Subject: Welding robot arm for our two-table cells

Hello,

We build standard arc welding cells for makers of trailers and farm machinery, and we want an arm of our own for them: a floor-standing six-axis MAG welding robot, delivered with wire feeder and torch. We would order 800 a year on a framework contract. It stands between two tables, so it must turn at least 150° either way from straight ahead.

Our guards are set out for a reach of 2,006 mm to the wrist centre. The tool flange carries 6 kg, with its centre of mass up to 50 mm in front of the flange and 100 mm to the side. The upper arm carries another 20 kg, feeder included. We need 170°/s on the first three axes, 360°/s on the last three, and a return to the same point within ±0.1 mm. Our lifting gear allows 350 kg complete.

These things are fixed. The floor plate is 20 mm steel with four M16 threads on a 320 mm square. The tool flange is ISO 9409-1-40-4-M6. Our cabinet gives 200 V three-phase for 5,000 W of motors in all, 24 V for brakes and wire feeder, and 5 V for encoders, through two 37-pole cables to the rear of the foot. Gas comes in a 6 mm hose. We weld at 350 A, 60% duty.

The cells run three shifts among spatter and grinding dust. Worn cables must come out without removing a motor or reducer. ISO 10218-1 applies: every axis holds when power is cut, and the first three have hard stops.

The works cost should stay under €12,000, feeder and torch included. We assume that you have what robot builders usually have: machining, grinding, gear cutting, sheet metal, welding, moulding, heat treatment, coating, electronics and harness assembly, foundries and forges on call, and the usual drive suppliers.

Regards,
Purchasing, welding cells

## Design

**What the tables and the tool ask for**

1. **Tool load.** The payload's centre lies 150 mm beyond the wrist's bend and 100 mm aside, so 180 mm from it. That is 6 × 9.81 × 0.18 = 10.6 N m on J4 and J5, and 5.9 N m on J6.

2. **Arm load.** The worst case for J2 is the arm stretched out level. With estimated masses (lower arm 32 kg at 0.35 m, elbow with feeder 40 at 0.9, forearm 16 at 1.35, wrist 3 at 1.8, payload 6 at 2.0, and 14 more on the elbow at 0.9) J2 carries about 970 N m. The same masses put about 270 N m on J3.

**Reaching far and still folding up**

3. **Axis distances.** J2 stands 185 mm ahead of J1 and 525 mm up. The lower arm is 760 mm long. The forearm is 1,050 mm long and 150 mm above J3, so 1,061 mm on the slant. 185 + 760 + 1,061 = 2,006 mm.

4. **The lower arm stands to one side,** 113 to 242 mm right of the centre line. An arm forked round the elbow would be symmetrical, but when the forearm tips back, the elbow's box and the feeder swing down past the arm and would meet the web between the two cheeks. Beside the arm, the forearm swings from 80° down to 160° up. The price is a sideways moment of about 79 kg × 9.81 × 0.18 m = 140 N m.

5. **J3's drive sits at the elbow.** A push rod from the shoulder would take 13 kg off the elbow and save J2 13.3 × 9.81 × 0.76 = 99 N m, a tenth of its load. It would also add two joints and limit the fold. It loses.

**Torque from 5,000 W**

6. **J1 needs a hole in its middle** for the cables. An external loop would sweep the cell at every turn. So the 1,500 W motor stands beside a hollow cycloidal reducer and drives it by 30 to 96 teeth: 36.75 × 3.2 = 117.6 to 1. The reducer's own bearings carry the turret. J2's peak torque and the weight ahead of J1 tilt them with 2,750 + 111 × 9.81 × 0.185 = 2,950 N m, against 3,920 allowed.

7. **J2 and J3 have their motors on the axis,** 2,000 and 1,100 W, with cycloidal reducers of 141 and 121 to 1. This is the shortest drive, and their cables can pass outside.

| Axis | Needs, N m | Gives, rated / peak |
|---|---|---|
| J1 | acceleration only | 670 / 2,000 |
| J2 | 970 | 1,070 / 2,750 |
| J3 | 270 | 410 / 1,020 |
| J4 | 10.6, and about 1 for the wrist | 29 / 85 |
| J5 | 10.6, and about 1 for the wrist | 15 / 29 |
| J6 | 5.9 | 10 / 23 |

J2 holds its worst load with 970 / 141 = 6.9 N m at a motor rated 9.5. Lifting it at 80% efficiency takes 8.6. At 121 to 1 it would take 10.0, about 5% over the rating. The controller holds J2's peak torque to 2,750 N m.

**Two drives in a slim wrist**

8. **J4** has a hollow strain wave unit, 50 to 1, driven by a belt from a 200 W motor in the elbow. The wrist's wires run through its middle.

9. **J5 and J6 have their motors in the fork.** Motors at the elbow would need nested shafts and more bevel gears. Two 100 W motors of 0.65 kg cost J3 only 1.3 × 9.81 × 0.83 = 11 N m. One belt drives J5's 80 to 1 unit. The other turns a pair of mitre gears, then J6's 50 to 1 unit. Both axes share the motor, motor plate, pulley and pulley shaft, which helps the cost. A full turn of J5 drags J6 by 360 / 50 = 7.2°, and the controller must correct it.

**Iron below, aluminium above**

10. **Materials.** The base is grey iron and the turret ductile iron, because no axis has to lift them and they want stiffness. Lower arm, elbow, forearm tube, fork and wrist body are A356-T6. In iron, the same walls would weigh 2.7 times as much and overload J2.

11. **Sand casting for all seven.** Weldments need jigs, stress relief and much fitting for such shapes. Die-casting tools don't pay at 800 a year, and all but the wrist body need cores. The cost target settles it. Sand casting asks for draft, machining stock and even walls.

12. **The arm's bolts.** An M10 head at 38 kN would press on bare aluminium with 38,000 / 106 mm² = 358 MPa, and T6 yields at 165. Steel rings spread the load to under 130 MPa at both ends of the lower arm. The forearm's screw heads bear on bare A356, so their preload has to be worked out.

**Wires that twist, and a torch that must be cheap**

13. **Main harnesses.** Power and signal rise through J1 with about 590 mm free, so they twist 170 / 0.59 = 288° a metre on average. They pass J2 and J3 in two conduits. Their lower clamps stand on a bracket of the socket plate, so plate and harnesses come out together through the rear window.

14. **The torch cable runs outside.** A hollow wrist would shield it, but needs larger hollow gearing and a special torch. The cost target decides for a stock torch and an outside hose pack. 350 A at 60% duty heats like 350 × √0.6 = 271 A, or 90 A in each of three 25 mm² cores. An 18 mm laminate block at the torch and the feeder's insulating foot keep the welding current off the arm.

**When power fails or an axis overruns**

15. **Brakes and stops.** Every axis motor has a spring-applied brake. At 171° a pin under the turret meets a rib in the base. It is meant to bend before the rib cracks, and is then replaced. Four urethane buffers catch J2 and J3 at slow speed; behind them metal meets metal. In a runaway that could crack a casting and drop the arm, so the stops of J2 and J3 must be sized to halt the full load from top speed. The buffers' travel and the strength of the castings behind them have to be worked out. Longer buffers may cost some swing.

**Making**

- Castings: machined on their seats, drilled in jigs, painted.
- Input gears: 16MnCr5, hobbed and case-hardened.
- Shafts, cartridges, cable tube, tool flange: turned, and ground where a bearing or seal needs it. The J4 shaft starts as a ductile iron casting.
- Flat covers, plates and sheet brackets: laser cut, some bent. Turret, elbow rear and fork covers: sand cast.
- Torch mount and angle bracket: milled aluminium.
- Bought: motors, reducers, bearings, seals, belts, mitre gears, feeder, torch, sockets, clamps.

**Assembly and service**

1. Build the J1 reducer into the turret, lower it onto the base, and bolt it from below.
2. Push in the cable tube, then fit the J1 and J2 drives.
3. Bolt on the lower arm, the elbow with its drives, and the forearm tube.
4. Build wrist and fork on the bench, wire them, and bolt the fork on.
5. Draw in the harnesses with the socket plate and close the clamps.
6. Grease, close the covers, and add torch and feeder. Pin each axis and store its zero.

The wrist's wires part at plugs in the elbow, so the forearm comes off alone.

**Check against the brief**

- Reach 2,006 mm: met.
- 6 kg at the stated offsets: the rated torques of J3 to J6 cover it; J2 as below. The tilting load on the wrist's bearings is to be tested.
- 20 kg on the upper arm: not yet shown, as the masses are estimates. J2 lifts with 9.5 × 0.8 × 141 = 1,072 N m, a tenth more than the 970 it needs at full stretch. That load must be checked by weighing the parts, and the arm lightened if it is over; heating is to be tested.
- Turning 150° each way: met, 170°.
- Speed: the drives are set for 195, 172 and 200°/s, then 420, 420 and 620. J2 gives up speed for torque and keeps 2°/s in hand. J2's worst lift at 170°/s takes 970 × 2.97 / 0.8 = 3,600 W from a 2,000 W motor, so the motor's short-time curve has to be checked. Under load, to be tested.
- ±0.1 mm: to be tested. Full backlash in J2's input gears would show as 0.07 / 35 / 40 × 1,821 = 0.09 mm at the wrist; weight normally holds the teeth on one flank. J3's gears add 0.09 mm. J1's add 0.07 / 96 / 36.75 × 2,006 = 0.04 mm, and no weight holds them. The reducers' own lost motion must be counted in before release.
- 350 kg: met, estimated at 282 kg.
- 5,000 W: met, 1,500 + 2,000 + 1,100 + 200 + 2 × 100.
- 200 V motors, 24 V brakes and feeder, 5 V encoders, four M16 holes on 320 mm, flange with four M6 on 40 mm, two 37-pin sockets at the rear, 6 mm gas inlet: met.
- 350 A at 60%: to be tested.
- Cable change: the layout allows it for the main harnesses, to be tested. Missed for the wrist wires: the fork has to come off, with its two motors and reducers on it. The forearm tube needs a hand hole with a lid behind the fork, where the wires' glands can be undone and the wires taken out, with their motor plugs drawn back from the fork and their elbow plugs forward through J4. Room for the plugs and a spanner, and the tube's stiffness, have to be worked out.
- Spatter and dust: covers and seals are there, but the conduit loops are exposed and need a spatter-proof jacket, and the covers have no gaskets yet. To be tested.
- Three shifts: not shown. The life of reducers, belts and cables has to be worked out.
- ISO 10218-1: brakes and stops are provided; holding and runaway are to be tested. J2's brake must be shown to hold 970 / 141 = 6.9 N m, and J1's pin and rib need a strength sum. Missed for the hard stops of J2 and J3 until they are sized for a runaway.
- €12,000: not costed, and to be priced before release. Sand castings, the stock torch and the shared wrist parts serve it.

Weak spots that stay open: the J1 harness and the torch pack are wear parts. One whole turn of J4 and J6 together needs an estimated 1,000 mm of the pack's 1,040, so the controller must limit their sum and the length must be tried on the arm. With the torch on, J6 has its whole range only with the wrist near straight, and J5 folds right back only with the torch turned aside. The buyer has yet to say whether the seams allow this.

The model that follows doesn't yet have the stronger stops, the hand hole in the forearm tube, the conduits' spatter-proof jackets or the covers' gaskets, and can't be released without them.

design.py (build123d, millimetres) builds the pieces and their assembly, and ends with product, the parts list, where each made piece names the folder of its shop programs. Its other words: bodies: what moves as one, the first standing still; joins: how the copies of a body hold; joints: a tree, each at 0 in the pose drawn; after: joints that move first; couples: gears, screws, belts and cables; order: each copy with the way it comes from, and how far; show: about six seconds of the product at work; stands: false if it is held, hung or bolted down; mounted: what a wall, door or bench holds; yearly: how many are made in a year; spec: the ratings, loads, sizes and flows of such a product; drives: what moves each axis; tools: tool points with their payload; harnesses: wires and cables with their ends, holds and runs, cut to length; tolerances: datums, sizes and fits that matter, by piece. Part 1 of 5:

FILE: design.py
"""Six-axis arc welding robot, 6 kg payload, 2,006 mm reach, with wire feeder and torch.

Each link has its own frame: x forward, y to the robot's left, z up when the lower arm stands upright and the forearm lies level.
An outline is a counter-clockwise list of circles (u, v, r) joined by tangents; r < 0 is a hollow.
(u, v) is (y, z) across X, (x, z) across Y and (x, y) across Z.
"""
import math
from collections import defaultdict, namedtuple
from functools import cache

from build123d import *


# ---------------------------------------------------------------- kinds of features
# side is the way that a machined face looks, at is where it lies on that axis.
# Kinds of holes: drill, ream, spot (flat floor), tap (blind), tap through. frame slants them; pitch is given for a fine thread.
Holes = namedtuple("Holes", "side at points d depth kind frame pitch", defaults=["drill", Location(), None])
Seat = namedtuple("Seat", "side at floor d centre lead", defaults=[(0, 0), 0.5])  # a round pocket with a lead-in chamfer
Pad = namedtuple("Pad", "side at shape over", defaults=[12])  # all within the outline is milled away, from "over" above down to the face
Back = namedtuple("Back", "side at inner outer over", defaults=[5])  # the back of a round flange, faced for its screw heads
Turned = namedtuple("Turned", "start outside inside edge", defaults=[(), 0.5])  # steps (diameter, up to z), and the chamfer
Plate = namedtuple("Plate", "shape t holes windows taps", defaults=[(), ()])  # holes, taps: (diameter, points); windows: outlines
# A folded strip's path: the upper face's corners (x, z). holes, taps: (leg, diameter, [(along, y)]); rolls: the inside radius of each corner that is rolled.
Folded = namedtuple("Folded", "path width t holes taps corner rolls", defaults=[(), 8, {}])
Cover = namedtuple("Cover", "shape t dome height edge draft wall hole points seats", defaults=[()])  # a cast cover: flange and dome; seats: spot faces (diameter, points)
Gear = namedtuple("Gear", "module teeth start end")
Motor = namedtuple("Motor", "size plate length cap cap_length pilot pilot_length pcd screw shaft shaft_length key end_screw sockets")
Cycloidal = namedtuple("Cycloidal", "length output body flange flange_from flange_to pcd screw out_points out_screw bore gear crank dowel")
Bearing = namedtuple("Bearing", "bore outside width")
Socket = namedtuple("Socket", "centre d flange pitch")


def ring(pcd, count, start=0, centre=(0, 0)):
    """Points evenly spaced on a bolt circle."""
    return [polar(pcd / 2, start + k * 360 / count, centre) for k in range(count)]


def polar(r, angle, centre=(0, 0)):
    return centre[0] + r * math.cos(math.radians(angle)), centre[1] + r * math.sin(math.radians(angle))


def grid(us, vs):
    return [(u, v) for u in us for v in vs]


def rounded(*corners):
    """The outline of a polygon whose corners (u, v, r) are rounded."""
    circles = []
    for before, (u, v, r), after in zip(corners[-1:] + corners, corners, corners[1:] + corners[:1]):
        a, b = (Vector(p[0] - u, p[1] - v).normalized() for p in (before, after))
        centre = Vector(u, v) + (a + b) * (r / abs(a.cross(b).Z))
        circles.append((centre.X, centre.Y, math.copysign(r, b.cross(a).Z)))
    return circles


def oblong(u0, u1, v0, v1, r):
    return rounded((u0, v0, r), (u1, v0, r), (u1, v1, r), (u0, v1, r))


def octagon(side, diagonal, r):
    """Four flats across the axes and four across the diagonals, at these distances from the middle, with rounded corners."""
    half = diagonal * math.sqrt(2) - side
    return rounded(*[(*polar(across, turn + 90, polar(side, turn)), r) for turn in range(0, 360, 90) for across in (-half, half)])


def disc(d, centre=(0, 0)):
    return [(*centre, d / 2)]


def inset(shape, by):
    return [(u, v, r - by) for u, v, r in shape]


# ---------------------------------------------------------------- axes and pose
SHOULDER_X, SHOULDER_Z = 185, 525
ARM_LENGTH = 760
ELBOW_RISE = 150
FOREARM_LENGTH = 1050
FLANGE_REACH = 100
ARM_LEAN = 37  # backward from upright
FOREARM_SLOPE = 33.5  # up from level; the flange points straight down

FLOOR_PLATE = 20  # the site's steel plate, which the anchors screw into
MOUNTING = Pos(0, 0, FLOOR_PLATE)
FLOOR = Location()
ARM = Pos(SHOULDER_X, 0, SHOULDER_Z) * Rot(0, -ARM_LEAN, 0)
ELBOW = ARM * Pos(0, 0, ARM_LENGTH) * Rot(0, ARM_LEAN - FOREARM_SLOPE, 0)
FORK = ELBOW * Pos(FOREARM_LENGTH, 0, ELBOW_RISE)
WRIST = FORK * Rot(0, FOREARM_SLOPE, 0)
J2_AT, J3_AT, J4_AT = (SHOULDER_X, SHOULDER_Z), (0, ARM_LENGTH), (0, ELBOW_RISE)

# ---------------------------------------------------------------- shop sizes
DRAFT = 1.5
STOCK, COVER_STOCK, SPOT_DEPTH = 3, 2, 1.5  # on faces of castings that are machined
PLAY = 0.04  # comes off every spigot that enters an H7 seat
LINK_PLAY = 0.12  # in the milled pilots between links, which no gear mesh depends on
NIP = {22: 0.012, 50: 0.01}  # interference of a pressed bearing ring, by its diameter
PIN_NIP = 0.03  # interference of a diamond pin's shank
PLUG_NIP = 0.1  # a plastic plug is drawn this much over its hole, without its ribs
BOND, SMALL_BOND = 0.06, 0.02  # play round a bearing ring that is set in a retaining compound of the kind that can be pulled again
PITCH, GLAND_PITCH = {3: 0.5, 4: 0.7, 5: 0.8, 6: 1, 8: 1.25, 10: 1.5, 12: 1.75, 16: 2}, 1.5
CLEAR = {3: 3.4, 4: 4.5, 5: 5.5, 6: 6.6, 8: 9, 10: 11, 12: 13.5, 16: 18}
CAP_HEAD = {3: (5.5, 2.5), 4: (7, 3), 5: (8.5, 4), 6: (10, 5), 8: (13, 6), 10: (16, 8), 12: (18, 10), 16: (24, 14)}  # ISO 4762: head, key
CAPTIVE_WASHER = {4: (9, 0.8), 5: (10, 1)}  # ISO 10673, normal series: outside, thickness
SHEET, PLATE, HEAVY_PLATE, BRACKET_PLATE = 1.9, 3.04, 4.76, 6.35
CORD, GROOVE_DEPTH, GROOVE_WIDTH = 2, 1.5, 2.7  # O-rings: squeezed by 25%, the groove 78% full
BACKLASH = 0.035  # comes off each gear's teeth, so a mesh has 0.07
DOWEL_LENGTH = {4: 10, 5: 12, 6: 16, 8: 16, 10: 20}  # ISO 2338, half in each piece
ARM_ZERO_PIN, WRIST_ZERO_PIN = 6, 4  # an axis is at home when the service pin drops through both its zero holes
WAYS = {"+X": (1, 0, 0), "-X": (-1, 0, 0), "+Y": (0, 1, 0), "-Y": (0, -1, 0), "+Z": (0, 0, 1), "-Z": (0, 0, -1)}

# ---------------------------------------------------------------- motors and main reducers
# Motors: the flange face is z = 0 and the shaft points to +z. key: width, height, from z, to z. sockets: power, encoder as (z, across), on the +x side.
J1_MOTOR = Motor(130, 12, 150, 84, 38, 110, 5, 145, 8, 22, 40, (6, 6, 9, 29), 6, ((-125, 23), (-169, 17)))
J2_MOTOR = Motor(160, 16, 192, 104, 42, 130, 5, 185, 10, 28, 50, (8, 7, 9, 37), 6, ((-160, 23), (-213, 17)))
J3_MOTOR = Motor(130, 12, 136, 96, 34, 110, 5, 145, 8, 22, 40, (6, 6, 9, 29), 5, ((-110, 23), (-153, 17)))
J4_MOTOR = Motor(60, 7, 86, 54, 24, 50, 3, 70, 4, 14, 30, (5, 5, 8, 28), 0, ((-72, 9), (-98, 7)))
WRIST_MOTOR = Motor(40, 5, 56, 40, 34, 30, 2.5, 46, 3, 8, 25, (3, 3, 5, 19), 0, ((-30, 9), (-62, 7)))

RING_PINS = 40
J1_REDUCTION = 36.75
J1_PINION, J1_WHEEL = Gear(2, 30, 47, 63), Gear(2, 96, 188, 202)
J2_SUN, J2_PLANET = Gear(1.25, 16, 103, 115), Gear(1.25, 56, 9, 19)
J3_SUN, J3_PLANET = Gear(0.8, 18, 78, 88), Gear(0.8, 54, 9, 17)
CRANK_ANGLES = (30, 150, 270)  # the output bolts stand in three groups between the cranks
# Cycloidal reducers: the output face is z = 0, the motor is toward +z. dowel: its diameter and its distance from the axis.
J2_REDUCER = Cycloidal(80, 180, 184, 221, 18, 42, 202, 10, [polar(76, a + 60 + 14.5 * k) for a in CRANK_ANGLES for k in range(-2, 3)], 10, 48,
                       J2_PLANET, J2_SUN.module * (J2_SUN.teeth + J2_PLANET.teeth) / 2, (10, 55))
J3_REDUCER = Cycloidal(65, 118, 133, 159, 16, 36, 145, 6, [polar(48, a + 60 + 17.5 * (k - 1.5)) for a in CRANK_ANGLES for k in range(4)], 8, 38,
                       J3_PLANET, J3_SUN.module * (J3_SUN.teeth + J3_PLANET.teeth) / 2, (8, 34))
CASE_RING_Z = 7  # from a reducer's flange to the O-ring on its case
OUTPUT_Y = -118  # both output faces
HOUSING_Y = -110  # the mouths of the shoulder and elbow housings

# Input gears, in their motors' frames
J1_GEAR = Turned(7, [(38, J1_PINION.start), (64, J1_PINION.end)], [(22, 40), (6.6, 56), (11, J1_PINION.end)])
J2_GEAR = Turned(7, [(45, 57), (16, J2_SUN.start), (22.5, J2_SUN.end)], [(28, 50), (6.6, J2_SUN.end)])
J3_GEAR = Turned(7, [(35, 46), (12, J3_SUN.start), (16, J3_SUN.end)], [(22, 40), (5.5, J3_SUN.end)])
RUN_OUT_CLEAR, RUN_OUT_WIDTH, RUN_OUT_R = 1.2, 4, 0.5  # each blind keyway ends in a groove that clears its floor

# ---------------------------------------------------------------- dowels, glands and harness clamps
CLAMP_BED_Y = -172  # two stacked clamps stand on this face in turret, lower arm and elbow
CLAMP_HALF, CLAMP_LENGTH, CLAMP_WIDTH, CLAMP_PITCH = 16.5, 56, 22, 42
POWER_D, SIGNAL_D, ENCODER_D, HOSE_D = 18, 14, 4.2, 6  # the bare bundles, an encoder cable, the gas hose
CONDUIT_D, CLAMP_HEAD_HOLE = 23, 11  # the clamp screws' heads show in the covers


def dowel_holes(side, at, points, d):
    """The reamed holes of a dowelled joint: in the face that looks toward side, and in the face that meets it."""
    return [Holes(way, at, points, d, DOWEL_LENGTH[d] / 2 + 1, "ream") for way in (side, "+-"[side[0] == "+"] + side[1])]


def gland_holes(side, at, points, depth):
    return Holes(side, at, points, 16, depth, "tap through", pitch=GLAND_PITCH)


def clamp_holes(x, z, heading):
    return Holes("-Y", CLAMP_BED_Y, ring(CLAMP_PITCH, 2, heading + 90, (x, z)), 6, 14, "tap")


def clamp_bed(screws):
    """The spot faces under a clamp."""
    (a, b), (c, d) = screws.points
    return Holes(screws.side, screws.at + 4 * sum(WAYS[screws.side]), [(a + (c - a) * t, b + (d - b) * t) for t in (0.35, 0.65)], 50, 4, "spot")


# ---------------------------------------------------------------- base
BASE_PARTING, BASE_TOP, BASE_WALL, SOLE_LIP = 20, 166, 15, 24
FOOT, FOOT_TOP = octagon(202, 256, 16), 34  # a square with its corners cut
BASE_BODY = octagon(195, 204, 56)  # a facet over each side of the foot, and one behind each anchor
ANCHORS, ANCHOR_SEAT = grid((-160, 160), (-160, 160)), FOOT_TOP - 2
BOX_REAR, BOX_FLOOR, BOX_TOP, BOX_HALF = -350, 30, 184, 112
BOX_NECK, BOX_NECK_TOP = oblong(-268, -150, -BOX_HALF + 10, BOX_HALF - 10, 12), 152
BOX = oblong(BOX_REAR - 6, -246, -BOX_HALF - 3, BOX_HALF + 3, 14)
BOX_ROOM = oblong(BOX_REAR + 12, -262, -BOX_HALF + 12, BOX_HALF - 12, 12)
BOX_TUNNEL = oblong(-88, 88, 16, 84, 12)
BOX_WINDOW, BOX_HATCH = oblong(-84, 84, 42, 162, 12), oblong(-337, -281, -84, 84, 12)
DECK_UNDER, DECK_TOP = 94, 108
J1_FACE, J1_CARRIER_D, J1_TUBE_D = 112, 190, 70
J1_OUTPUT_BOLTS = Holes("-Z", DECK_UNDER - 2, ring(160, 9, 20), CLEAR[12], 24)
J1_DOWELS, J1_CARRIER_DOWELS = dowel_holes("+Z", J1_FACE, [(0, 61)], 8)  # the seat centres the reducer, and one pin clocks it
J1_TUBE_SCREWS = Holes("-Z", DECK_UNDER - 2, ring(86, 4, 45), 5, 10, "tap")
SOCKET_PLATE_SCREWS = Holes("-X", BOX_REAR, grid((-94, 94), (34, 102, 170)), 5, 9, "tap")
LID_SCREWS = Holes("+Z", BOX_TOP, grid((-334, -282), (-96, 96)), 5, 10, "tap")
EARTH_HOLES = Holes("-Z", BASE_PARTING, [(-296, -16), (-316, 16)], 4, BOX_FLOOR - BASE_PARTING, "tap through")
J1_STOP_R = 158
J1_STOP_LUG, J1_STOP_TOP = oblong(-186, -122, -11.5, 11.5, 6), 128  # a low rib, tied to the rim; the turret's stop pin meets it at 171 degrees either way
J1_ZERO = Holes("+Z", BASE_TOP, [polar(191, 75)], ARM_ZERO_PIN, 12, "ream")
# J1's grease leaves under the reducer, by a channel from its bore to a plug that is reached through the rear window
J1_DRAIN = Holes("-Z", J1_OUTPUT_BOLTS.at, [(-57, 0)], 8, 17, "tap through")
J1_DRAIN_WAY = Pad("+Z", J1_FACE - 4, [(*J1_DRAIN.points[0], 7), (-26, 0, 7)], 4)
BASE_CUTS = [
    Pad("+Z", BASE_TOP, inset(BASE_BODY, -5)), Pad("+Z", BOX_TOP, inset(BOX, -8)), Pad("+Z", J1_FACE + 4, disc(236), 4),
    Seat("+Z", J1_FACE + 4, J1_FACE, J1_CARRIER_D, lead=1), Seat("+Z", J1_FACE, DECK_UNDER - 6, J1_TUBE_D), Seat("-Z", DECK_UNDER - 2, DECK_UNDER + 2, J1_TUBE_D, lead=1),
    Pad("-Z", 0, oblong(-280, 225, -225, 225, 20)), Pad("-Z", DECK_UNDER - 2, disc(204)),
    Pad("-X", BOX_REAR, oblong(-130, 130, 0, 215, 12)), J1_DRAIN_WAY,
    Holes("+Z", ANCHOR_SEAT + 7, ANCHORS, 32, 7, "spot"), Holes("+Z", ANCHOR_SEAT, ANCHORS, CLEAR[16], FOOT_TOP),
    J1_OUTPUT_BOLTS, J1_DOWELS, J1_TUBE_SCREWS, J1_ZERO, SOCKET_PLATE_SCREWS, LID_SCREWS, EARTH_HOLES, J1_DRAIN]

# ---------------------------------------------------------------- turret
TURRET_PARTING, TURRET_UNDER, TURRET_D, TURRET_RIM, TURRET_WALL = -14, 170, 480, 190, 10
SHOULDER_R, J2_MOTOR_Y = 160, 5
COLUMN_Y, COLUMN_BACK = -97, 64
# z, rear x, front x, right y, left y, radius of the front corners
COLUMN = [(184, 14, 232, -118, 104, 100), (204, 24, 227, -103, 88, 84), (250, 30, 246, -98, 76, 68), (330, 30, 288, COLUMN_Y, 69, 58), (412, 31, 323, COLUMN_Y, COLUMN_BACK, 50),
          (470, 33, 333, COLUMN_Y, 36, 46), (550, 56, 312, COLUMN_Y, -4, 40)]
CABLE_BOX_TOP, CABLE_BOX_UNDER, CABLE_BOX_Y, CABLE_BOX_BACK = 318, 206, -242, 46
CABLE_BOX = rounded((-268, -196, 20), (-120, CABLE_BOX_Y - STOCK, 160), (170, CABLE_BOX_Y - STOCK, 20), (170, CABLE_BOX_BACK + 40, 20), (-278, CABLE_BOX_BACK + 40, 20))  # from above
CABLE_BOX_SIDE = rounded((-266, CABLE_BOX_UNDER - 2, 12), (-190, CABLE_BOX_UNDER - 2, 4), (-170, 174, 10), (152, 174, 10), (152, 268, 24), (46, 342, 30), (-22, 342, 14),
                         (-36, CABLE_BOX_TOP + 8, 4), (-266, CABLE_BOX_TOP + 8, 8))
CABLE_ROOM = rounded((-251, -190, 14), (-116, CABLE_BOX_Y + 9, 120), (100, CABLE_BOX_Y + 9, 14), (100, CABLE_BOX_BACK - 10, 14), (-251, CABLE_BOX_BACK - 10, 14))
CABLE_ROOM_SIDE = rounded((-254, 215, 8), (141, 215, 8), (141, 262, 14), (42, 331, 20), (-18, 331, 8), (-40, 304, 8), (-254, 304, 8))
CABLE_HATCH = rounded((-240, -180, 16), (-120, -220, 30), (-66, -220, 16), (-66, 22, 16), (-240, 22, 16))
SIDE_WINDOW = rounded((-24, 218, 12), (124, 218, 12), (124, 254, 12), (30, 320, 14), (-24, 320, 12))
TURRET_CLAMP = (34, 284, 56)  # x, z, and the way that the conduits leave
BED_BOSS_R, BED_BOSS_HEIGHT = 8, 22  # the clamps' bed is a web of one wall, with a boss behind each screw
BUFFER_LUG, J2_BUFFER_AT, J2_BUFFER_X = oblong(120, 196, 208, 274, 14), (-186, 242), 188  # the arm meets it 10 degrees past its forward limit
J1_MOTOR_ANGLE, J1_MOTOR_Z = 110, 250
J1_MOTOR_AT = polar(J1_PINION.module * (J1_PINION.teeth + J1_WHEEL.teeth) / 2, J1_MOTOR_ANGLE)
J1_CASE_D, J1_FLANGE_D, J1_FLANGE_T, J1_CASE_PCD = 210, 250, 24, 233
J1_BEARING, J1_BEARING_Z, J1_SEAL, J1_SEAL_Z = Bearing(80, 100, 10), 206, Bearing(70, 90, 10), 218
J2_SEAL, J2_SEAL_Y = Bearing(45, 62, 8), -13
J2_MOTOR_PAD = oblong(SHOULDER_X - 86, SHOULDER_X + 86, SHOULDER_Z - 84, SHOULDER_Z + 88, 14)
J2_SEAT_Y = OUTPUT_Y + J2_REDUCER.flange_to
J1_CASE_SCREWS = Holes("-Z", TURRET_UNDER, ring(J1_CASE_PCD, 12, J1_MOTOR_ANGLE)[1:], 10, 19, "tap")
J1_MOTOR_SCREWS = Holes("+Z", J1_MOTOR_Z, ring(J1_MOTOR.pcd, 4, 45, J1_MOTOR_AT), 8, 16, "tap")
J2_CASE_SCREWS = Holes("-Y", J2_SEAT_Y, ring(J2_REDUCER.pcd, 12, 15, J2_AT), 10, 19, "tap")
J2_MOTOR_SCREWS = Holes("+Y", J2_MOTOR_Y, ring(J2_MOTOR.pcd, 4, 45, J2_AT), 10, 17, "tap")
TURRET_COVER_SCREWS = Holes("+Z", CABLE_BOX_TOP, [(-250, -186), (-130, -228), (-55, -230), (-55, -110), (-58, 32), (-249, 32), (-252, -40)], 6, 10, "tap")
EYE_BOLT_HOLE = Holes("+Z", CABLE_BOX_TOP, [(-240, -85)], 12, 19.5, "tap")
# The robot is lifted by two slings, with J2 and J3 folded to -67 and -80 degrees: its centre of mass then lies 80 under the line between the eyes.
SHOULDER_EYE_HOLE = Holes("+Y", J2_MOTOR_Y, [(138, 640)], 16, 30, "tap")
COLUMN_HOLES = Holes("-Y", COLUMN_Y - 1, grid([118], (347, 367)), 5, 14, "tap through")  # for the user's cable clip
SIDE_COVER_SCREWS = Holes("-Y", CABLE_BOX_Y, [(-36, 209), (134, 209), (134, 260), (-36, 306)], 5, 8, "tap")
TURRET_GLANDS = gland_holes("+Y", CABLE_BOX_BACK - 1, grid((-222, -172), (244, 286)), 12)
J1_CLAMP_AT = (-126, -70)  # holds the harness above its twist
J1_CLAMP_SCREWS = Holes("+Z", 236, ring(CLAMP_PITCH, 2, 90, J1_CLAMP_AT), 6, 14, "tap")
TOOLING_HOLES = Holes("-Z", TURRET_UNDER, [polar(216, angle) for angle in (35, 70, 135, 160)], 8, 24)
J1_GREASE = Holes("+Z", 226, [polar(88, 66)], 8, 22, "tap through")
J1_VENT = Holes("+Y", J1_MOTOR_AT[1] + 67, [(J1_MOTOR_AT[0], 218)], 8, 27, "tap through")  # open while grease goes in
# The stop pin's sleeve takes a slow touch. In a runaway the tough pin bends before the base's rib can crack, stops J1 within 12 degrees of turn, and is replaced.
J1_STOP_SEAT = Seat("-Z", TURRET_UNDER, TURRET_UNDER + 28, 40, (J1_STOP_R, 0), 1)
STOP_PIN_D, STOP_PIN_TIP, STOP_SHANK_D, STOP_SLEEVE = 22, DECK_TOP + 4, J1_STOP_SEAT.d + 0.06, (22, 28, 20)
STOP_PIN = [(STOP_PIN_D / 2 - 1, STOP_PIN_TIP), (STOP_PIN_D / 2, STOP_PIN_TIP + 1), (STOP_PIN_D / 2, TURRET_UNDER, 5), (STOP_SHANK_D / 2 - 1, TURRET_UNDER),
            (STOP_SHANK_D / 2, TURRET_UNDER + 1), (STOP_SHANK_D / 2, J1_STOP_SEAT.floor - 1), (STOP_SHANK_D / 2 - 1, J1_STOP_SEAT.floor)]  # (radius, z, rounding)
J2_ZERO_AT, J3_ZERO_AT = polar(119, 70), polar(92, -105)  # from their axes
TURRET_ZEROS = [J1_ZERO._replace(side="-Z", at=TURRET_UNDER, depth=26), Holes("-Y", HOUSING_Y, [(SHOULDER_X + J2_ZERO_AT[0], SHOULDER_Z + J2_ZERO_AT[1])], ARM_ZERO_PIN, 12, "ream")]
J2_GREASE = Holes("+X", SHOULDER_X + SHOULDER_R - 3, [(-32, SHOULDER_Z)], 8, 12, "tap")
TURRET_CUTS = [
    Pad("-Z", TURRET_UNDER, oblong(-260, 260, -260, 260, 20)),
    Seat("-Z", TURRET_UNDER, J1_BEARING_Z - 1, J1_CASE_D, lead=1), Seat("-Z", J1_BEARING_Z - 1, J1_BEARING_Z + J1_BEARING.width, J1_BEARING.outside + BOND),
    Seat("-Z", J1_BEARING_Z + J1_BEARING.width, J1_SEAL_Z + J1_SEAL.width, J1_SEAL.outside),
    Pad("+Z", CABLE_BOX_TOP, oblong(-285, -42, -262, CABLE_BOX_BACK + 12, 10), 14),
    Pad("+Z", J1_MOTOR_Z, oblong(J1_MOTOR_AT[0] - 84, J1_MOTOR_AT[0] + 80, J1_MOTOR_AT[1] - 67, J1_MOTOR_AT[1] + 84, 10)),
    Seat("+Z", J1_MOTOR_Z, J1_MOTOR_Z - 6, J1_MOTOR.pilot, J1_MOTOR_AT), Seat("+Z", J1_MOTOR_Z - 6, 224, 70, J1_MOTOR_AT, 0),
    Pad("-Y", HOUSING_Y, disc(2 * SHOULDER_R + 4, J2_AT)), Seat("-Y", HOUSING_Y, J2_SEAT_Y, J2_REDUCER.flange + 3, J2_AT),
    Seat("-Y", J2_SEAT_Y, J2_SEAT_Y + 22, J2_REDUCER.body, J2_AT, 1),
    Pad("-Y", CABLE_BOX_Y, oblong(-160, 170, 160, 356, 12)), clamp_bed(clamp_holes(*TURRET_CLAMP)),
    Pad("+Y", J2_MOTOR_Y, J2_MOTOR_PAD, 5),
    Seat("+Y", J2_MOTOR_Y, J2_MOTOR_Y - 6, J2_MOTOR.pilot, J2_AT), Seat("+Y", J2_MOTOR_Y - 6, J2_SEAL_Y, J2_SEAL.outside, J2_AT),
    Holes("+X", J2_BUFFER_X + 8, [J2_BUFFER_AT], 50, 8, "spot"), Holes("+X", J2_BUFFER_X, [J2_BUFFER_AT], 10, 18, "tap"),
    Holes("+Y", CABLE_BOX_BACK + 1, TURRET_GLANDS.points, 26, 2, "spot"), TURRET_GLANDS,
    clamp_bed(J1_CLAMP_SCREWS), J1_CLAMP_SCREWS, TOOLING_HOLES,
    Holes("+Z", J1_GREASE.at + 8, J1_GREASE.points, 16, 8, "spot"), J1_GREASE, Holes("+Y", J1_VENT.at + 1, J1_VENT.points, 16, 1, "spot"), J1_VENT, J1_STOP_SEAT,
    Holes("+X", J2_GREASE.at + 4, J2_GREASE.points, 16, 4, "spot"), J2_GREASE, Holes("+X", J2_GREASE.at, J2_GREASE.points, 6.8, 64),
    Holes("+Y", J2_MOTOR_Y + STOCK, SHOULDER_EYE_HOLE.points, 46, STOCK, "spot"), SHOULDER_EYE_HOLE, COLUMN_HOLES, *TURRET_ZEROS,
    J1_CASE_SCREWS, J1_MOTOR_SCREWS, J2_CASE_SCREWS, J2_MOTOR_SCREWS, TURRET_COVER_SCREWS, EYE_BOLT_HOLE, SIDE_COVER_SCREWS, clamp_holes(*TURRET_CLAMP)]
TURRET_COVER = Cover(rounded((-261, -196, 16), (-120, -241, 60), (-45, -241, 10), (-45, 43, 10), (-263, 43, 12)), 5.5, disc(156, (-146, -38)), 60, 26, 10, 4,
                     CLEAR[6], TURRET_COVER_SCREWS.points, [(12, TURRET_COVER_SCREWS.points), (32, EYE_BOLT_HOLE.points)])
SIDE_COVER = Plate(rounded((-46, 200, 8), (143, 200, 8), (143, 265, 16), (44, 333, 20), (-18, 333, 8), (-46, 312, 8)), SHEET,
                   [(CLEAR[5], SIDE_COVER_SCREWS.points), (CLAMP_HEAD_HOLE, clamp_holes(*TURRET_CLAMP).points)])
J1_UNIT_TOP = 184
J1_CARRIER_THREADS = Holes("-Z", J1_FACE, J1_OUTPUT_BOLTS.points, 12, 22, "tap")
J1_TUBE = Turned(J1_TUBE_SCREWS.at - 6, [(98, J1_TUBE_SCREWS.at), (J1_TUBE_D - PLAY, 233)], [(62, 233)], 1)
J1_FACE_RING, J1_TUBE_RING_Z = 135, 102  # these two O-rings keep the grease from the bolt holes and from the tube's seat
J1_TUBE_HOLES = Holes("-Z", J1_TUBE.start, J1_TUBE_SCREWS.points, CLEAR[5], 7)
(J1_TUBE_BORE, J1_TUBE_TOP), J1_LINER_BORE, J1_LINER_ENDS = J1_TUBE.inside[0], 54, (J1_TUBE.start - 4, 238)
J1_LINER = Turned(J1_LINER_ENDS[0], [(J1_TUBE_BORE + 0.08, J1_TUBE_TOP), (J1_TUBE_D - 1, J1_LINER_ENDS[1])])  # its collar passes the seal
J1_LINER_MOUTHS = (3, 6)  # the radii over which the harnesses leave it

# ---------------------------------------------------------------- lower arm
ARM_PARTING, ARM_INNER, ARM_OUTER, HUB_Y = -134, -115, -242, -140
ARM_SIDE = [(0, 0, 122), (340, 280, -300), (241, 600, -200), (*J3_AT, 86), (92, 560, 200), (-1010, 290, -902)]  # hubs, and the shank bowed backward
ARM_FRONT = rounded((-150, -200, 5), (-60, -200, 5), (-60, 950, 5), (-148, 950, 5), (-162, 712, 90), (ARM_OUTER - STOCK, 606, 50), (ARM_OUTER - STOCK, 160, 50), (-166, 66, 90))  # (y, z)
ARM_WALL = 17
ARM_CHANNEL = (150, 612)  # the harness lies on a web between these heights
ARM_ROOM = oblong(-96, 28, 172, 592, 20)  # under the web, so that the shank is a closed box
ARM_CORE_HOLES = [disc(56, (-34, z)) for z in (290, 380, 470)]
ARM_CLAMPS = [(-26, 212, 90), (-34, 556, 90)]
ARM_COVER_SCREWS = Holes("-Y", ARM_OUTER, [(-100, 196), (40, 196), *grid((-97, 29), (385, 570))], 5, 10, "tap")
J2_OUTPUT_BOLTS = Holes("-Y", HUB_Y, [(u, -v) for u, v in J2_REDUCER.out_points], CLEAR[10], 26)
J3_OUTPUT_BOLTS = Holes("-Y", HUB_Y + 4, [(u, ARM_LENGTH - v) for u, v in J3_REDUCER.out_points], CLEAR[8], 22)
# Steel rings spread the output bolts' preload (38 and 24 kN each) to under 130 MPa on the T6 casting
J2_RING = Plate(disc(174), BRACKET_PLATE, [(CLEAR[10], J2_OUTPUT_BOLTS.points)], [disc(128)])
J3_RING = Plate(disc(116, J3_AT), HEAVY_PLATE, [(CLEAR[8], J3_OUTPUT_BOLTS.points)], [disc(76, J3_AT)])
ARM_DOWELS = [dowel_holes("+Y", OUTPUT_Y, [(0, z - unit.dowel[1])], unit.dowel[0])[0] for z, unit in ((0, J2_REDUCER), (ARM_LENGTH, J3_REDUCER))]
ARM_ZEROS = Holes("+Y", ARM_INNER, [J2_ZERO_AT, (J3_ZERO_AT[0], ARM_LENGTH + J3_ZERO_AT[1])], ARM_ZERO_PIN, 31, "ream")
GREASE_OUTLETS = [Holes("-Y", J2_OUTPUT_BOLTS.at, [(0, 0)], 8, 25, "tap through"), Holes("-Y", J3_OUTPUT_BOLTS.at, [J3_AT], 8, 21, "tap through")]
J3_BUFFER_AT, J3_BUFFER_X = (-152, 586), 46  # the pad under the elbow's side box meets it 2 degrees past J3's lower limit
# Two buffers on the arm's back meet at these angles: J2's lands flat over the cable box's rear wall, J3's on a rib behind the elbow's side box
J2_REAR_STOP, J3_REAR_STOP, REAR_BUFFER = 100.5, 161, (30, 15, 8)  # diameter, height, stud
J2_LANDING_X, J2_REAR_Y, J3_REAR_X = -249, -160, -112
J2_REAR_AT = polar(CABLE_BOX_TOP + TURRET_COVER.t + REAR_BUFFER[1] - SHOULDER_Z, 90 - J2_REAR_STOP, polar(J2_LANDING_X - SHOULDER_X, -J2_REAR_STOP))
J2_REAR_SEAT = rounded(*[(*polar(out, -90 - J2_REAR_STOP, polar(along, -J2_REAR_STOP, J2_REAR_AT)), 10) for along, out in ((-27, 22), (27, 22), (27, 0), (-27, 0))])
J2_REAR_BOSS = oblong(-110, -88, J2_REAR_AT[1] - 26, J2_REAR_AT[1] + 38, 8)  # the wall is thicker behind the seat
REAR_BUFFER_THREADS = [Holes("-Z", 0, [(0, 0)], 8, 18, "tap through", Pos(J2_REAR_AT[0], J2_REAR_Y, J2_REAR_AT[1]) * Rot(0, J2_REAR_STOP, 0)),
                       Holes("-X", J3_REAR_X, [J3_BUFFER_AT], 8, 13.5, "tap")]
ARM_CUTS = [
    Pad("+Y", OUTPUT_Y + 5, disc(230), 5), Seat("+Y", OUTPUT_Y + 5, OUTPUT_Y, J2_REDUCER.output - PLAY + LINK_PLAY, lead=1),
    Pad("+Y", OUTPUT_Y + 5, disc(166, J3_AT), 5), Seat("+Y", OUTPUT_Y + 5, OUTPUT_Y, J3_REDUCER.output - PLAY + LINK_PLAY, J3_AT, 1),
    Pad("-Y", ARM_OUTER, oblong(-125, 65, 140, 625, 12), 5), Pad("-Y", J2_OUTPUT_BOLTS.at, disc(176), 8), Pad("-Y", J3_OUTPUT_BOLTS.at, disc(118, J3_AT), 10),
    *[clamp_bed(clamp_holes(*clamp)) for clamp in ARM_CLAMPS], *GREASE_OUTLETS, *ARM_DOWELS, ARM_ZEROS,
    J2_OUTPUT_BOLTS, J3_OUTPUT_BOLTS, ARM_COVER_SCREWS, *[clamp_holes(*clamp) for clamp in ARM_CLAMPS],
    Pad("+Y", J3_BUFFER_AT[0] - 23, oblong(J3_BUFFER_X, J3_BUFFER_X + 22, J3_BUFFER_AT[1] - 33, J3_BUFFER_AT[1] + 33, 10), 47), Holes("+X", J3_BUFFER_X, [J3_BUFFER_AT], 8, 13.5, "tap"),
    Pad("+Y", J3_BUFFER_AT[0] - 23, oblong(J3_REAR_X - 22, J3_REAR_X, J3_BUFFER_AT[1] - 33, J3_BUFFER_AT[1] + 33, 10), 47), Pad("+Y", J2_REAR_Y - 19, J2_REAR_SEAT, 64), *REAR_BUFFER_THREADS]
ARM_COVER = Plate(rounded((-108, 184, 8), (51, 184, 8), (36, 240, 150), (36, 584, 8), (-103, 584, 8)), SHEET,
                  [(CLEAR[5], ARM_COVER_SCREWS.points), (CLAMP_HEAD_HOLE, [p for clamp in ARM_CLAMPS for p in clamp_holes(*clamp).points])])

# ---------------------------------------------------------------- elbow housing
ELBOW_WALL, ELBOW_TOP, ELBOW_RIGHT, ELBOW_LEFT = 9, 286, -106, 84
ELBOW_BOX = rounded((-STOCK - 3, 72, 22), (224, 72, 40), (224, ELBOW_TOP - 2, 64), (-STOCK - 3, ELBOW_TOP - 2, 22))
ELBOW_NECK, NECK_LEFT = [(0, 0, 94), (186, 98, 34), (150, 150, 30), (40, 110, 30)], 32
STOP_LUG = [(*polar(r, angle), 7) for r, angle in ((70, -74), (95, -64), (95, -52), (70, -42))]
J3_MOTOR_Y = -22
J3_PAD_TOP = oblong(-61, 61, 30, 61, 9)  # the motor's pad runs round its pilot and its upper screws
J3_MOTOR_BAY = rounded((-120, -120, 8), (160, -120, 8), (160, -6, 8), (76, -6, 8), (76, 70, 10), (-8, 70, 3), (-8, 150, 8), (-120, 150, 8))
NOSE_R, NOSE_X = 100, 318
WING_Y = -242
WING_END = rounded((122, 108, 18), (190, 48, 24), (244, 50, 30), (278, 142, 50), (268, 270, 26), (170, 270, 26))  # the side box, at its cover
WING_WAIST = rounded((88, 108, 20), (186, 45, 26), (246, 47, 32), (281, 142, 52), (271, 273, 30), (128, 273, 30))
WING_ROOT = rounded((55, 102, 20), (182, 42, 28), (248, 44, 34), (284, 142, 54), (274, 276, 36), (46, 276, 30))  # and where it leaves the main box
WING_WAIST_Y, WING_ROOT_Y, WING_LEFT = -170, -86, 54
BUFFER_PAD, BUFFER_PAD_Y = rounded((160, 42, 8), (204, 36, 20), (234, 37, 8), (234, 60, 8), (160, 72, 8)), -170
REAR_RIB_X, REAR_RIB_Z = J3_REAR_X - REAR_BUFFER[1] + 4, J3_BUFFER_AT[1] - ARM_LENGTH  # its face as the arm sees it at the stop, with 4 that the draft takes off
REAR_RIB = rounded(*[(*polar(REAR_RIB_Z + aside, 90 - J3_REAR_STOP, polar(REAR_RIB_X - deep, -J3_REAR_STOP)), 7) for deep, aside in ((76, -19), (0, -19), (0, 19), (76, 19))])
ELBOW_CLAMP = (186, 108, 212)  # x, z, and the way that the conduits leave
REAR_WINDOW = oblong(-68, 52, 118, 264, 16)
J3_SEAT_Y, J3_SEAL, J3_SEAL_Y = OUTPUT_Y + J3_REDUCER.flange_to, Bearing(35, 52, 7), -39
J4_SEAT_X, J4_BEARING, J4_BEARING_X, J4_SEAL = 200, Bearing(100, 125, 13), 292, Bearing(100, 130, 12)
J4_UNIT_D, J4_UNIT_FLANGE, J4_UNIT_T, J4_UNIT_DEPTH, J4_OUT_D, J4_OUT_Z, J4_IN_D, J4_IN_Z, J4_BORE = 90, 115, 9, 27.5, 76, 21, 42, -33.5, 29  # hollow unit, size 25
J4_PULLEY_TEETH, J4_MOTOR_TEETH, J4_BELT_TEETH, J4_BELT_CENTRES = 36, 26, 64, 82.1  # 5 mm pitch
J4_UNIT_PCD, J4_PLATE_X, J4_MOTOR_AT = 102, 138, (0, ELBOW_RISE + J4_BELT_CENTRES)
J3_CASE_SCREWS = Holes("-Y", J3_SEAT_Y, ring(J3_REDUCER.pcd, 12, 15), 6, 17, "tap")
J3_MOTOR_SCREWS = Holes("+Y", J3_MOTOR_Y, ring(J3_MOTOR.pcd, 4, 45), 8, 16, "tap")
J4_UNIT_SCREWS = Holes("+X", J4_SEAT_X, ring(J4_UNIT_PCD, 12, 0, J4_AT), 4, 9, "tap")
ELBOW_TOOLING_HOLES = Holes("+X", J4_SEAT_X, ring(J4_UNIT_PCD, 12, 45, J4_AT)[:6], CLEAR[4], 17)
J4_PLATE_SCREWS = Holes("-X", J4_PLATE_X, grid((-41, 41), (J4_MOTOR_AT[1] - 16, J4_MOTOR_AT[1] + 16)), 5, 11, "tap")
REAR_COVER_SCREWS = Holes("-X", 0, grid((-77, 61), (124, 188, 252)), 5, 13, "tap through")
WING_COVER_SCREWS = Holes("-Y", WING_Y, [(139, 127), (233, 61), (267, 144), (256, 259), (179, 259)], 5, 10, "tap")
FEEDER_Y, FEEDER_BRACKET_Y = -54, -49
FEEDER_BOLTS = Holes("+Z", ELBOW_TOP, grid((28, 64), (FEEDER_BRACKET_Y - 44, FEEDER_BRACKET_Y + 44)), 8, 16, "tap")  # beside the feeder, for a straight driver
ELBOW_GLANDS = gland_holes("+Y", ELBOW_LEFT - 1, grid([48], (124, 168)), 12)
TOP_GLANDS = gland_holes("+Z", 275, grid([230], (-12, 18)), 14)
INDEX_X, INDEX_R = NOSE_X - 12, NOSE_R + 6  # two pads on the nose take J4's index and its stop
INDEX_HOLES = [Holes("-Y", -INDEX_R, [(INDEX_X, ELBOW_RISE)], 5, 8, "tap"), Holes("-Z", ELBOW_RISE - INDEX_R, [(INDEX_X, 0)], 5, 8, "tap")]
TUBE_PCD, J4_ZERO_ANGLE = 172, 30
ELBOW_ZEROS = [Holes("-Y", HOUSING_Y, [J3_ZERO_AT], ARM_ZERO_PIN, 12, "ream"), Holes("+X", NOSE_X, [polar(TUBE_PCD / 2, J4_ZERO_ANGLE, J4_AT)], WRIST_ZERO_PIN, 8, "ream")]
J3_DATUM = Seat("+Y", J3_SEAL_Y, -47, 46, lead=0)  # bored with the motor's pilot; the reducer's seat is set up from it
J3_GREASE = Holes("-Z", -91, [(0, -48)], 8, 12, "tap")
TIE_POST, TIE_POST_LENGTH = Holes("-X", J4_SEAT_X - 15, [(-60, ELBOW_RISE)], 8, 18, "tap through"), 140
ELBOW_CUTS = [
    Pad("-Y", HOUSING_Y, inset(ELBOW_NECK[:1], -8), 5), Seat("-Y", HOUSING_Y, J3_SEAT_Y, J3_REDUCER.flange + 3), Seat("-Y", J3_SEAT_Y, J3_SEAT_Y + 32, J3_REDUCER.body, lead=1),
    J3_DATUM, Pad("-Y", WING_Y, inset(WING_END, -14), 5), clamp_bed(clamp_holes(*ELBOW_CLAMP)), *INDEX_HOLES, *ELBOW_ZEROS,
    Pad("+Y", J3_MOTOR_Y, oblong(-70, 70, -70, 56, 10), 5), Pad("+Y", J3_MOTOR_Y, [(x, 41, 25) for x in (-44, 44)], 5),
    Seat("+Y", J3_MOTOR_Y, J3_MOTOR_Y - 6, J3_MOTOR.pilot), Seat("+Y", J3_MOTOR_Y - 6, J3_SEAL_Y, J3_SEAL.outside),
    Pad("+X", NOSE_X, disc(2 * NOSE_R + 16, J4_AT), 6), Seat("+X", NOSE_X, NOSE_X - J4_SEAL.width, J4_SEAL.outside, J4_AT, 1),
    Seat("+X", NOSE_X - J4_SEAL.width, J4_BEARING_X, J4_BEARING.outside + BOND, J4_AT),
    Pad("+X", J4_SEAT_X, disc(J4_UNIT_FLANGE + 2, J4_AT), 5), Seat("+X", J4_SEAT_X, J4_SEAT_X - 22, J4_UNIT_D, J4_AT, 0),
    Pad("-X", 0, oblong(-122, 90, 104, 296, 12), 22), Pad("-X", J4_PLATE_X, [(y, J4_MOTOR_AT[1] - 2, 40) for y in (-22, 22)], 5),
    Pad("+Z", ELBOW_TOP, oblong(0, 108, -112, 24, 10), 8),
    Holes("+Y", ELBOW_LEFT + 1, ELBOW_GLANDS.points, 26, 2, "spot"), ELBOW_GLANDS, Holes("+Z", TOP_GLANDS.at + 5, TOP_GLANDS.points, 26, 5, "spot"), TOP_GLANDS,
    Holes("-X", TIE_POST.at - 3, TIE_POST.points, 16, 3, "spot"), TIE_POST,
    Pad("+Y", J3_GREASE.points[0][1] - 9, oblong(-15, 30, J3_GREASE.at - 18, J3_GREASE.at, 7), 39), J3_GREASE, Holes("-Z", J3_GREASE.at, J3_GREASE.points, 6.8, 31),
    J3_CASE_SCREWS, J3_MOTOR_SCREWS, J4_UNIT_SCREWS, ELBOW_TOOLING_HOLES, J4_PLATE_SCREWS, REAR_COVER_SCREWS, WING_COVER_SCREWS, FEEDER_BOLTS, clamp_holes(*ELBOW_CLAMP)]
WING_COVER = Plate(inset(WING_END, 1), SHEET, [(CLEAR[5], WING_COVER_SCREWS.points), (CLAMP_HEAD_HOLE, clamp_holes(*ELBOW_CLAMP).points)])
REAR_COVER_POINTS = [(u, -v) for u, v in REAR_COVER_SCREWS.points]
REAR_COVER = Cover(oblong(-86, 70, -276, -108, 14), 5.5, oblong(-66, 50, -266, -118, 24), 24, 14, 8, 4, CLEAR[5], REAR_COVER_POINTS, [(10, REAR_COVER_POINTS)])

# ---------------------------------------------------------------- forearm: shaft and tube lie along z, which is the elbow's x
TUBE_START, TUBE_END, TUBE_D, TUBE_FLANGE_D, TUBE_FLANGE_T, TUBE_WALL = 336, 625, 136, 194, 14, 7
TUBE_PILOT, FORK_PILOT = 118, 66
FORK_PCD = 116
J4_OUT_X, J4_OUT_PCD = J4_SEAT_X + J4_OUT_Z, 57
J4_SHAFT = Turned(J4_OUT_X - 3, [(96, J4_BEARING_X - 4), (J4_BEARING.bore - SMALL_BOND, NOSE_X + 2), (TUBE_FLANGE_D, TUBE_START), (TUBE_PILOT - LINK_PLAY, TUBE_START + 4)],
                  [(J4_OUT_D, J4_OUT_X), (27, J4_OUT_X + 10), (82, TUBE_START + 4)], 1)
J4_SHAFT_BOLTS = Holes("-Z", J4_OUT_X, ring(J4_OUT_PCD, 12), CLEAR[4], 11)
J4_OUTPUT_DOWEL, J4_SHAFT_DOWEL = dowel_holes("+Z", J4_OUT_X, [polar(J4_OUT_PCD / 2, 75)], 4)
LINER_SCREWS = Holes("-Z", J4_OUT_X, ring(37, 3, 15), 3, 11, "tap through")
TUBE_BOLTS = Holes("+Z", TUBE_START, ring(TUBE_PCD, 6, 0), 8, 17, "tap through")
TUBE_FLANGE_HOLES = Holes("-Z", TUBE_START, TUBE_BOLTS.points, CLEAR[8], TUBE_FLANGE_T + 1)
TUBE_FLANGE_BACK = Back("+Z", TUBE_START + TUBE_FLANGE_T, 157, TUBE_FLANGE_D)
FORK_BOLTS = Holes("+Z", TUBE_END, ring(FORK_PCD, 8, 22.5), 5, 13, "tap")
SHAFT_DOWEL, TUBE_DOWEL = dowel_holes("+Z", TUBE_START, [(0, TUBE_PCD / 2)], 6)
FORK_DOWEL = dowel_holes("+Z", TUBE_END, [(0, FORK_PCD / 2)], 5)[0]
J4_ZERO = Holes("+Z", TUBE_START, [polar(TUBE_PCD / 2, J4_ZERO_ANGLE)], WRIST_ZERO_PIN, 18, "ream")
J4_ZERO_WAY = Holes("-Z", TUBE_START, J4_ZERO.points, CLEAR[WRIST_ZERO_PIN], TUBE_FLANGE_T + 1)
TUBE_SEATS = [Seat("-Z", TUBE_START, TUBE_START + 6, TUBE_PILOT, lead=1), Seat("+Z", TUBE_END, TUBE_END - 6, FORK_PILOT, lead=1)]

# ---------------------------------------------------------------- fork, about the wrist centre
FORK_REAR, FORK_SHOULDER, FORK_HALF, FORK_R, CHEEK_Y = TUBE_END - FOREARM_LENGTH, -413, 56, 46, 37

FORK_SIDE = [(0, 0, FORK_R + 1), (-331, FORK_R - 13, 14), (-331, 13 - FORK_R, 14)]
FORK_NECK_D, FORK_THROAT = 90, -80
SCOOP_R, SCOOP_ANGLE, THROAT_HALF = 45, 35, 42  # let the J6 housing fold back
BELT_BAY, BELT_BAY_Y = oblong(-324, -136, -33, 33, 10), 40
FORK_ROOM = rounded((-337, -39, 10), (-156, -39, 20), (-98, 0, 8), (-156, 39, 20), (-337, 39, 10))
MOTOR_BAY = oblong(-320, -143, -23, 23, 8)
CHEEK_BAY, CHEEK_BAY_Y = [(0, 0, 32), (-160, 0, 30)], 47
WRIST_PULLEY_TEETH, J5_BELT_TEETH, J6_BELT_TEETH = 24, 136, 200  # 3 mm pitch
J5_MOTOR_X, J6_MOTOR_X = (-1.5 * (teeth - WRIST_PULLEY_TEETH) for teeth in (J5_BELT_TEETH, J6_BELT_TEETH))
J5_BEARING, FLAT_OUT_PCD = Bearing(50, 65, 7), 38
FORK_COVER_POINTS = [(40, 0), *grid((-73, -224, -332), (-39, 39))]
J5_PLATE_SCREWS = Holes("-Y", -BELT_BAY_Y, grid((J5_MOTOR_X - 14, J5_MOTOR_X + 14), (-28, 28)), 4, 7, "tap")
J6_PLATE_SCREWS = Holes("+Y", BELT_BAY_Y, grid((J6_MOTOR_X - 14, J6_MOTOR_X + 14), (-28, 28)), 4, 7, "tap")
J5_OUTPUT_BOLTS = Holes("-Y", -CHEEK_BAY_Y + 2, ring(FLAT_OUT_PCD, 6, 0), CLEAR[4], 9)
J5_SPIGOT, J5_DOWEL = 28, Holes("-Y", J5_OUTPUT_BOLTS.at, [polar(FLAT_OUT_PCD / 2, 30)], 4, 10, "ream")
J5_ZERO = Holes("+Y", CHEEK_BAY_Y + 4, [(-40, 0)], WRIST_ZERO_PIN, 16, "ream")
SCOOP_HOLE = Holes("-Z", SCOOP_R - 1, [(-84, 0)], 14, 7, frame=Rot(0, -SCOOP_ANGLE, 0))  # a tooling hole, plugged
FORK_FLANGE_BACK = Back("+X", FORK_SHOULDER - 1.5, 106, TUBE_D)
FORK_CUTS = [
    *[cut for side, s in (("-Y", -1), ("+Y", 1)) for cut in (
        Pad(side, s * FORK_HALF, oblong(-356, 60, -60, 60, 10), 4), Pad(side, s * BELT_BAY_Y, BELT_BAY, FORK_HALF - BELT_BAY_Y),
        Holes(side, s * FORK_HALF, FORK_COVER_POINTS, 4, 8.5, "tap"))],
    Seat("-Y", -FORK_HALF, J5_OUTPUT_BOLTS.at, 54, lead=0), Seat("-Y", J5_OUTPUT_BOLTS.at, -CHEEK_Y + 4, J5_SPIGOT),
    Seat("+Y", FORK_HALF, CHEEK_BAY_Y, 68, lead=0), Seat("+Y", CHEEK_BAY_Y, CHEEK_BAY_Y - J5_BEARING.width, J5_BEARING.outside + BOND),
    Seat("+Y", CHEEK_BAY_Y - J5_BEARING.width, CHEEK_Y - 4, 60, lead=0),
    Pad("+Z", -0.5, oblong(-64, 64, -CHEEK_Y, CHEEK_Y, 10), FORK_R + 3), Pad("-Z", 0.5, oblong(-64, 64, -CHEEK_Y, CHEEK_Y, 10), FORK_R + 3),
    Pad("-X", FORK_REAR, disc(TUBE_D + 10), 4), Seat("-X", FORK_REAR, FORK_REAR + 6, FORK_PILOT, lead=1),
    Holes("-X", FORK_REAR, FORK_BOLTS.points, CLEAR[5], 15), FORK_FLANGE_BACK,
    J5_PLATE_SCREWS, J6_PLATE_SCREWS, J5_OUTPUT_BOLTS, J5_DOWEL, J5_ZERO, FORK_DOWEL._replace(side="-X", at=FORK_REAR), SCOOP_HOLE]
FORK_COVER = Cover(inset(FORK_SIDE, 1.5), 3, [(0, 0, 35), (-322, 19, 16), (-322, -19, 16)], 14, 6, 14, 3.5, CLEAR[4], FORK_COVER_POINTS)

# ---------------------------------------------------------------- wrist body: J6 points to -z
WRIST_HALF, WRIST_R, J6_HOUSING_R, J6_SEAT_Z = 36, 45.5, 40, -72
FLAT_D, FLAT_T, FLAT_OUT_D, FLAT_OUT_Z, FLAT_PILOT, FLAT_PCD = 79, 17, 48, 18, 60, 70  # flat strain wave unit, size 17
J5_SEAT_Y = FLAT_OUT_Z - CHEEK_Y
FLAT_RING, FLAT_CORD = 62, 1  # the O-ring in a flat unit's seating face
CARTRIDGE_SPIGOT, BEVEL_SPACER = 34, 6  # the J6 cartridge stands further out by a spacer, to clear the J5 unit
J5_CASE_SCREWS = Holes("-Y", J5_SEAT_Y, ring(FLAT_PCD, 12, 15)[:8] + ring(FLAT_PCD, 12, 15)[10:], 3, 8, "tap")
J6_CASE_SCREWS = Holes("-Z", J6_SEAT_Z, ring(FLAT_PCD, 12, 15), 3, 8, "tap")
CROSS_CARTRIDGE_SCREWS = Holes("+Y", WRIST_HALF, ring(43, 4, 45), 3, 8, "tap")
J6_CARTRIDGE_SCREWS = CROSS_CARTRIDGE_SCREWS._replace(side="-Z", at=-WRIST_HALF - BEVEL_SPACER)
J6_ZERO = Holes("-Z", J6_SEAT_Z, [(FLAT_PCD / 2, 0)], WRIST_ZERO_PIN, 8, "ream")  # the pin comes through the torch mount and the reducer's case
# Two sealed grease rooms, each with an inlet and an outlet: the mitre gears with the J5 unit
WRIST_PORTS = [Holes("+X", r, [point], 5, 6.5, "tap", turn) for r, point, turn in (
    (WRIST_R, (11.5, 0), Rot(0, 35, 0)), (WRIST_R, (0, 0), Rot(0, 180, 0)), (J6_HOUSING_R, (0, -63), Rot(0, 0, 90)), (J6_HOUSING_R, (0, -63), Rot(0, 0, 210)))]
GREASE_WAYS = [port._replace(d=4.2, depth=depth, kind="drill") for port, depth in zip(WRIST_PORTS, (30, 30, 14, 14))]
WRIST_CUTS = [
    Pad("-Y", -WRIST_HALF, disc(2 * FORK_R + 4), 10), Pad("+Y", WRIST_HALF, disc(2 * FORK_R + 4), 10),
    Seat("-Y", -WRIST_HALF, J5_SEAT_Y, FLAT_D + 1), Seat("-Y", J5_SEAT_Y, J5_SEAT_Y + 6, FLAT_PILOT), Seat("+Y", WRIST_HALF, J5_SEAT_Y + 5, CARTRIDGE_SPIGOT),
    Pad("-Z", J6_SEAT_Z, disc(100), 6), Seat("-Z", J6_SEAT_Z, J6_SEAT_Z + 3, FLAT_PILOT), Seat("-Z", J6_SEAT_Z + 3, J6_CARTRIDGE_SCREWS.at, 56, lead=0),
    Seat("-Z", J6_CARTRIDGE_SCREWS.at, 0, CARTRIDGE_SPIGOT), J5_CASE_SCREWS, J6_CASE_SCREWS, CROSS_CARTRIDGE_SCREWS, J6_CARTRIDGE_SCREWS,
    J5_ZERO._replace(at=WRIST_HALF, depth=8), J6_ZERO, *WRIST_PORTS, *GREASE_WAYS]

# ---------------------------------------------------------------- belts, pulleys and the wrist's gearing
BELT_LINE = {3: 0.381, 5: 0.572}  # HTD 3M and 5M: how far the pitch line lies outside a pulley's teeth
J4_BELT_X, J4_BELT_WIDTH, WRIST_BELT_WIDTH = 157.5, 9, 6
J4_PULLEY_D = round(5 * J4_PULLEY_TEETH / math.pi - 2 * BELT_LINE[5], 2)
J4_PULLEY = Turned(J4_BELT_X - 5.5, [(J4_PULLEY_D, J4_BELT_X + 5.5), (61, J4_SEAT_X + J4_IN_Z + 2)], [(J4_BORE, J4_SEAT_X + J4_IN_Z), (J4_IN_D, J4_SEAT_X + J4_IN_Z + 2)], 0.3)
J4_GROOVE, J4_GROOVE_DEPTH = 3.3, 2.2
J4_PULLEY_HOLES = Holes("-Z", J4_PULLEY.start, ring(35.5, 6), CLEAR[3], 15)
LINER = Turned(J4_PULLEY.start - 10, [(26.9, J4_OUT_X + 10), (46, J4_OUT_X + 14)], [(23, J4_OUT_X + 14)], 0.6)
LINER_HOLES = Holes("+Z", J4_OUT_X + 14, LINER_SCREWS.points, CLEAR[3], 5)
CENTRING_DISC = Turned(TUBE_END - 6, [(FORK_PILOT - LINK_PLAY, TUBE_END + 5.9)], edge=1)
DISC_GLANDS = gland_holes("-Z", CENTRING_DISC.start, ring(34, 3, 30), 12)  # two encoder cables and the power wires; their nuts stand free behind the fork
J4_PLATE = Plate(oblong(-50, 50, -29, 29, 9), HEAVY_PLATE, [(J4_MOTOR.pilot + 0.3, [(0, 0)])],
                 [[(u, v - J4_MOTOR_AT[1] + s, CLEAR[5] / 2) for s in (-2, 2)] for u, v in J4_PLATE_SCREWS.points], [(4, ring(J4_MOTOR.pcd, 4, 45))])
WRIST_PLATE = Plate(oblong(-24, 24, -32.6, 32.6, 3), PLATE, [(WRIST_MOTOR.pilot + 0.3, [(0, 0)])],
                    [[(u - J5_MOTOR_X + s, v, CLEAR[4] / 2) for s in (-2, 2)] for u, v in J5_PLATE_SCREWS.points], [(3, ring(WRIST_MOTOR.pcd, 4, 45))])
PULLEY_HUB, PULLEY_TEETH_Z, BELT_EDGE = 6, 7, 7.75  # of a stock pulley, from its hub's end
# Each wrist shaft runs in a cartridge, on two sealed 608 bearings with a lip seal between them. Its hubs are keyed,
# and a screw and washer in each end clamp them, with the bearing's inner ring, against its collar.
SMALL_BEARING, SMALL_SEAL, SMALL_KEY = Bearing(8, 22, 7), Bearing(12, 19, 5), (2, 2, 8)
END_WASHER, BEVEL_SHIM, SHAFT_SHORT = (3.2, 12, 1.5), (8, 12, 0.5), 0.5  # a shaft ends short of its hub's face
SHAFT_D, SMALL_SEAT = SMALL_BEARING.bore - SMALL_BOND, SMALL_BEARING.outside - NIP[SMALL_BEARING.outside]
# These lie along z, which counts from the wrist centre.
HUB_FACE, CARTRIDGE_START, PULLEY_AT, PULLEY_Y, PULLEY_FACE, J6_HUB_FACE = 12, 26, 46, 49, 59.5, 73
COLLAR_FROM, COLLAR_TO, SEAL_FLOOR = CARTRIDGE_START + SMALL_BEARING.width, PULLEY_Y - SMALL_BEARING.width, 40
CARTRIDGE_BORES = [(SMALL_SEAT, COLLAR_FROM), (SMALL_SEAL.outside, SEAL_FLOOR), (17, COLLAR_TO), (SMALL_SEAT, PULLEY_Y)]
J5_HOUSING, J5_HOUSING_RING_Z = Turned(CARTRIDGE_START, [(J5_SPIGOT - PLAY, -J5_OUTPUT_BOLTS.at), (48, PULLEY_Y)], CARTRIDGE_BORES, 0.3), 34.7
J5_HOUSING_HOLES = Holes("+Z", PULLEY_Y, J5_OUTPUT_BOLTS.points, CLEAR[4], 5)
CARTRIDGE, CARTRIDGE_RING_Z = Turned(CARTRIDGE_START, [(CARTRIDGE_SPIGOT - PLAY, WRIST_HALF), (J5_BEARING.bore + NIP[J5_BEARING.bore], CHEEK_BAY_Y), (54, PULLEY_Y)], CARTRIDGE_BORES, 0.3), 32
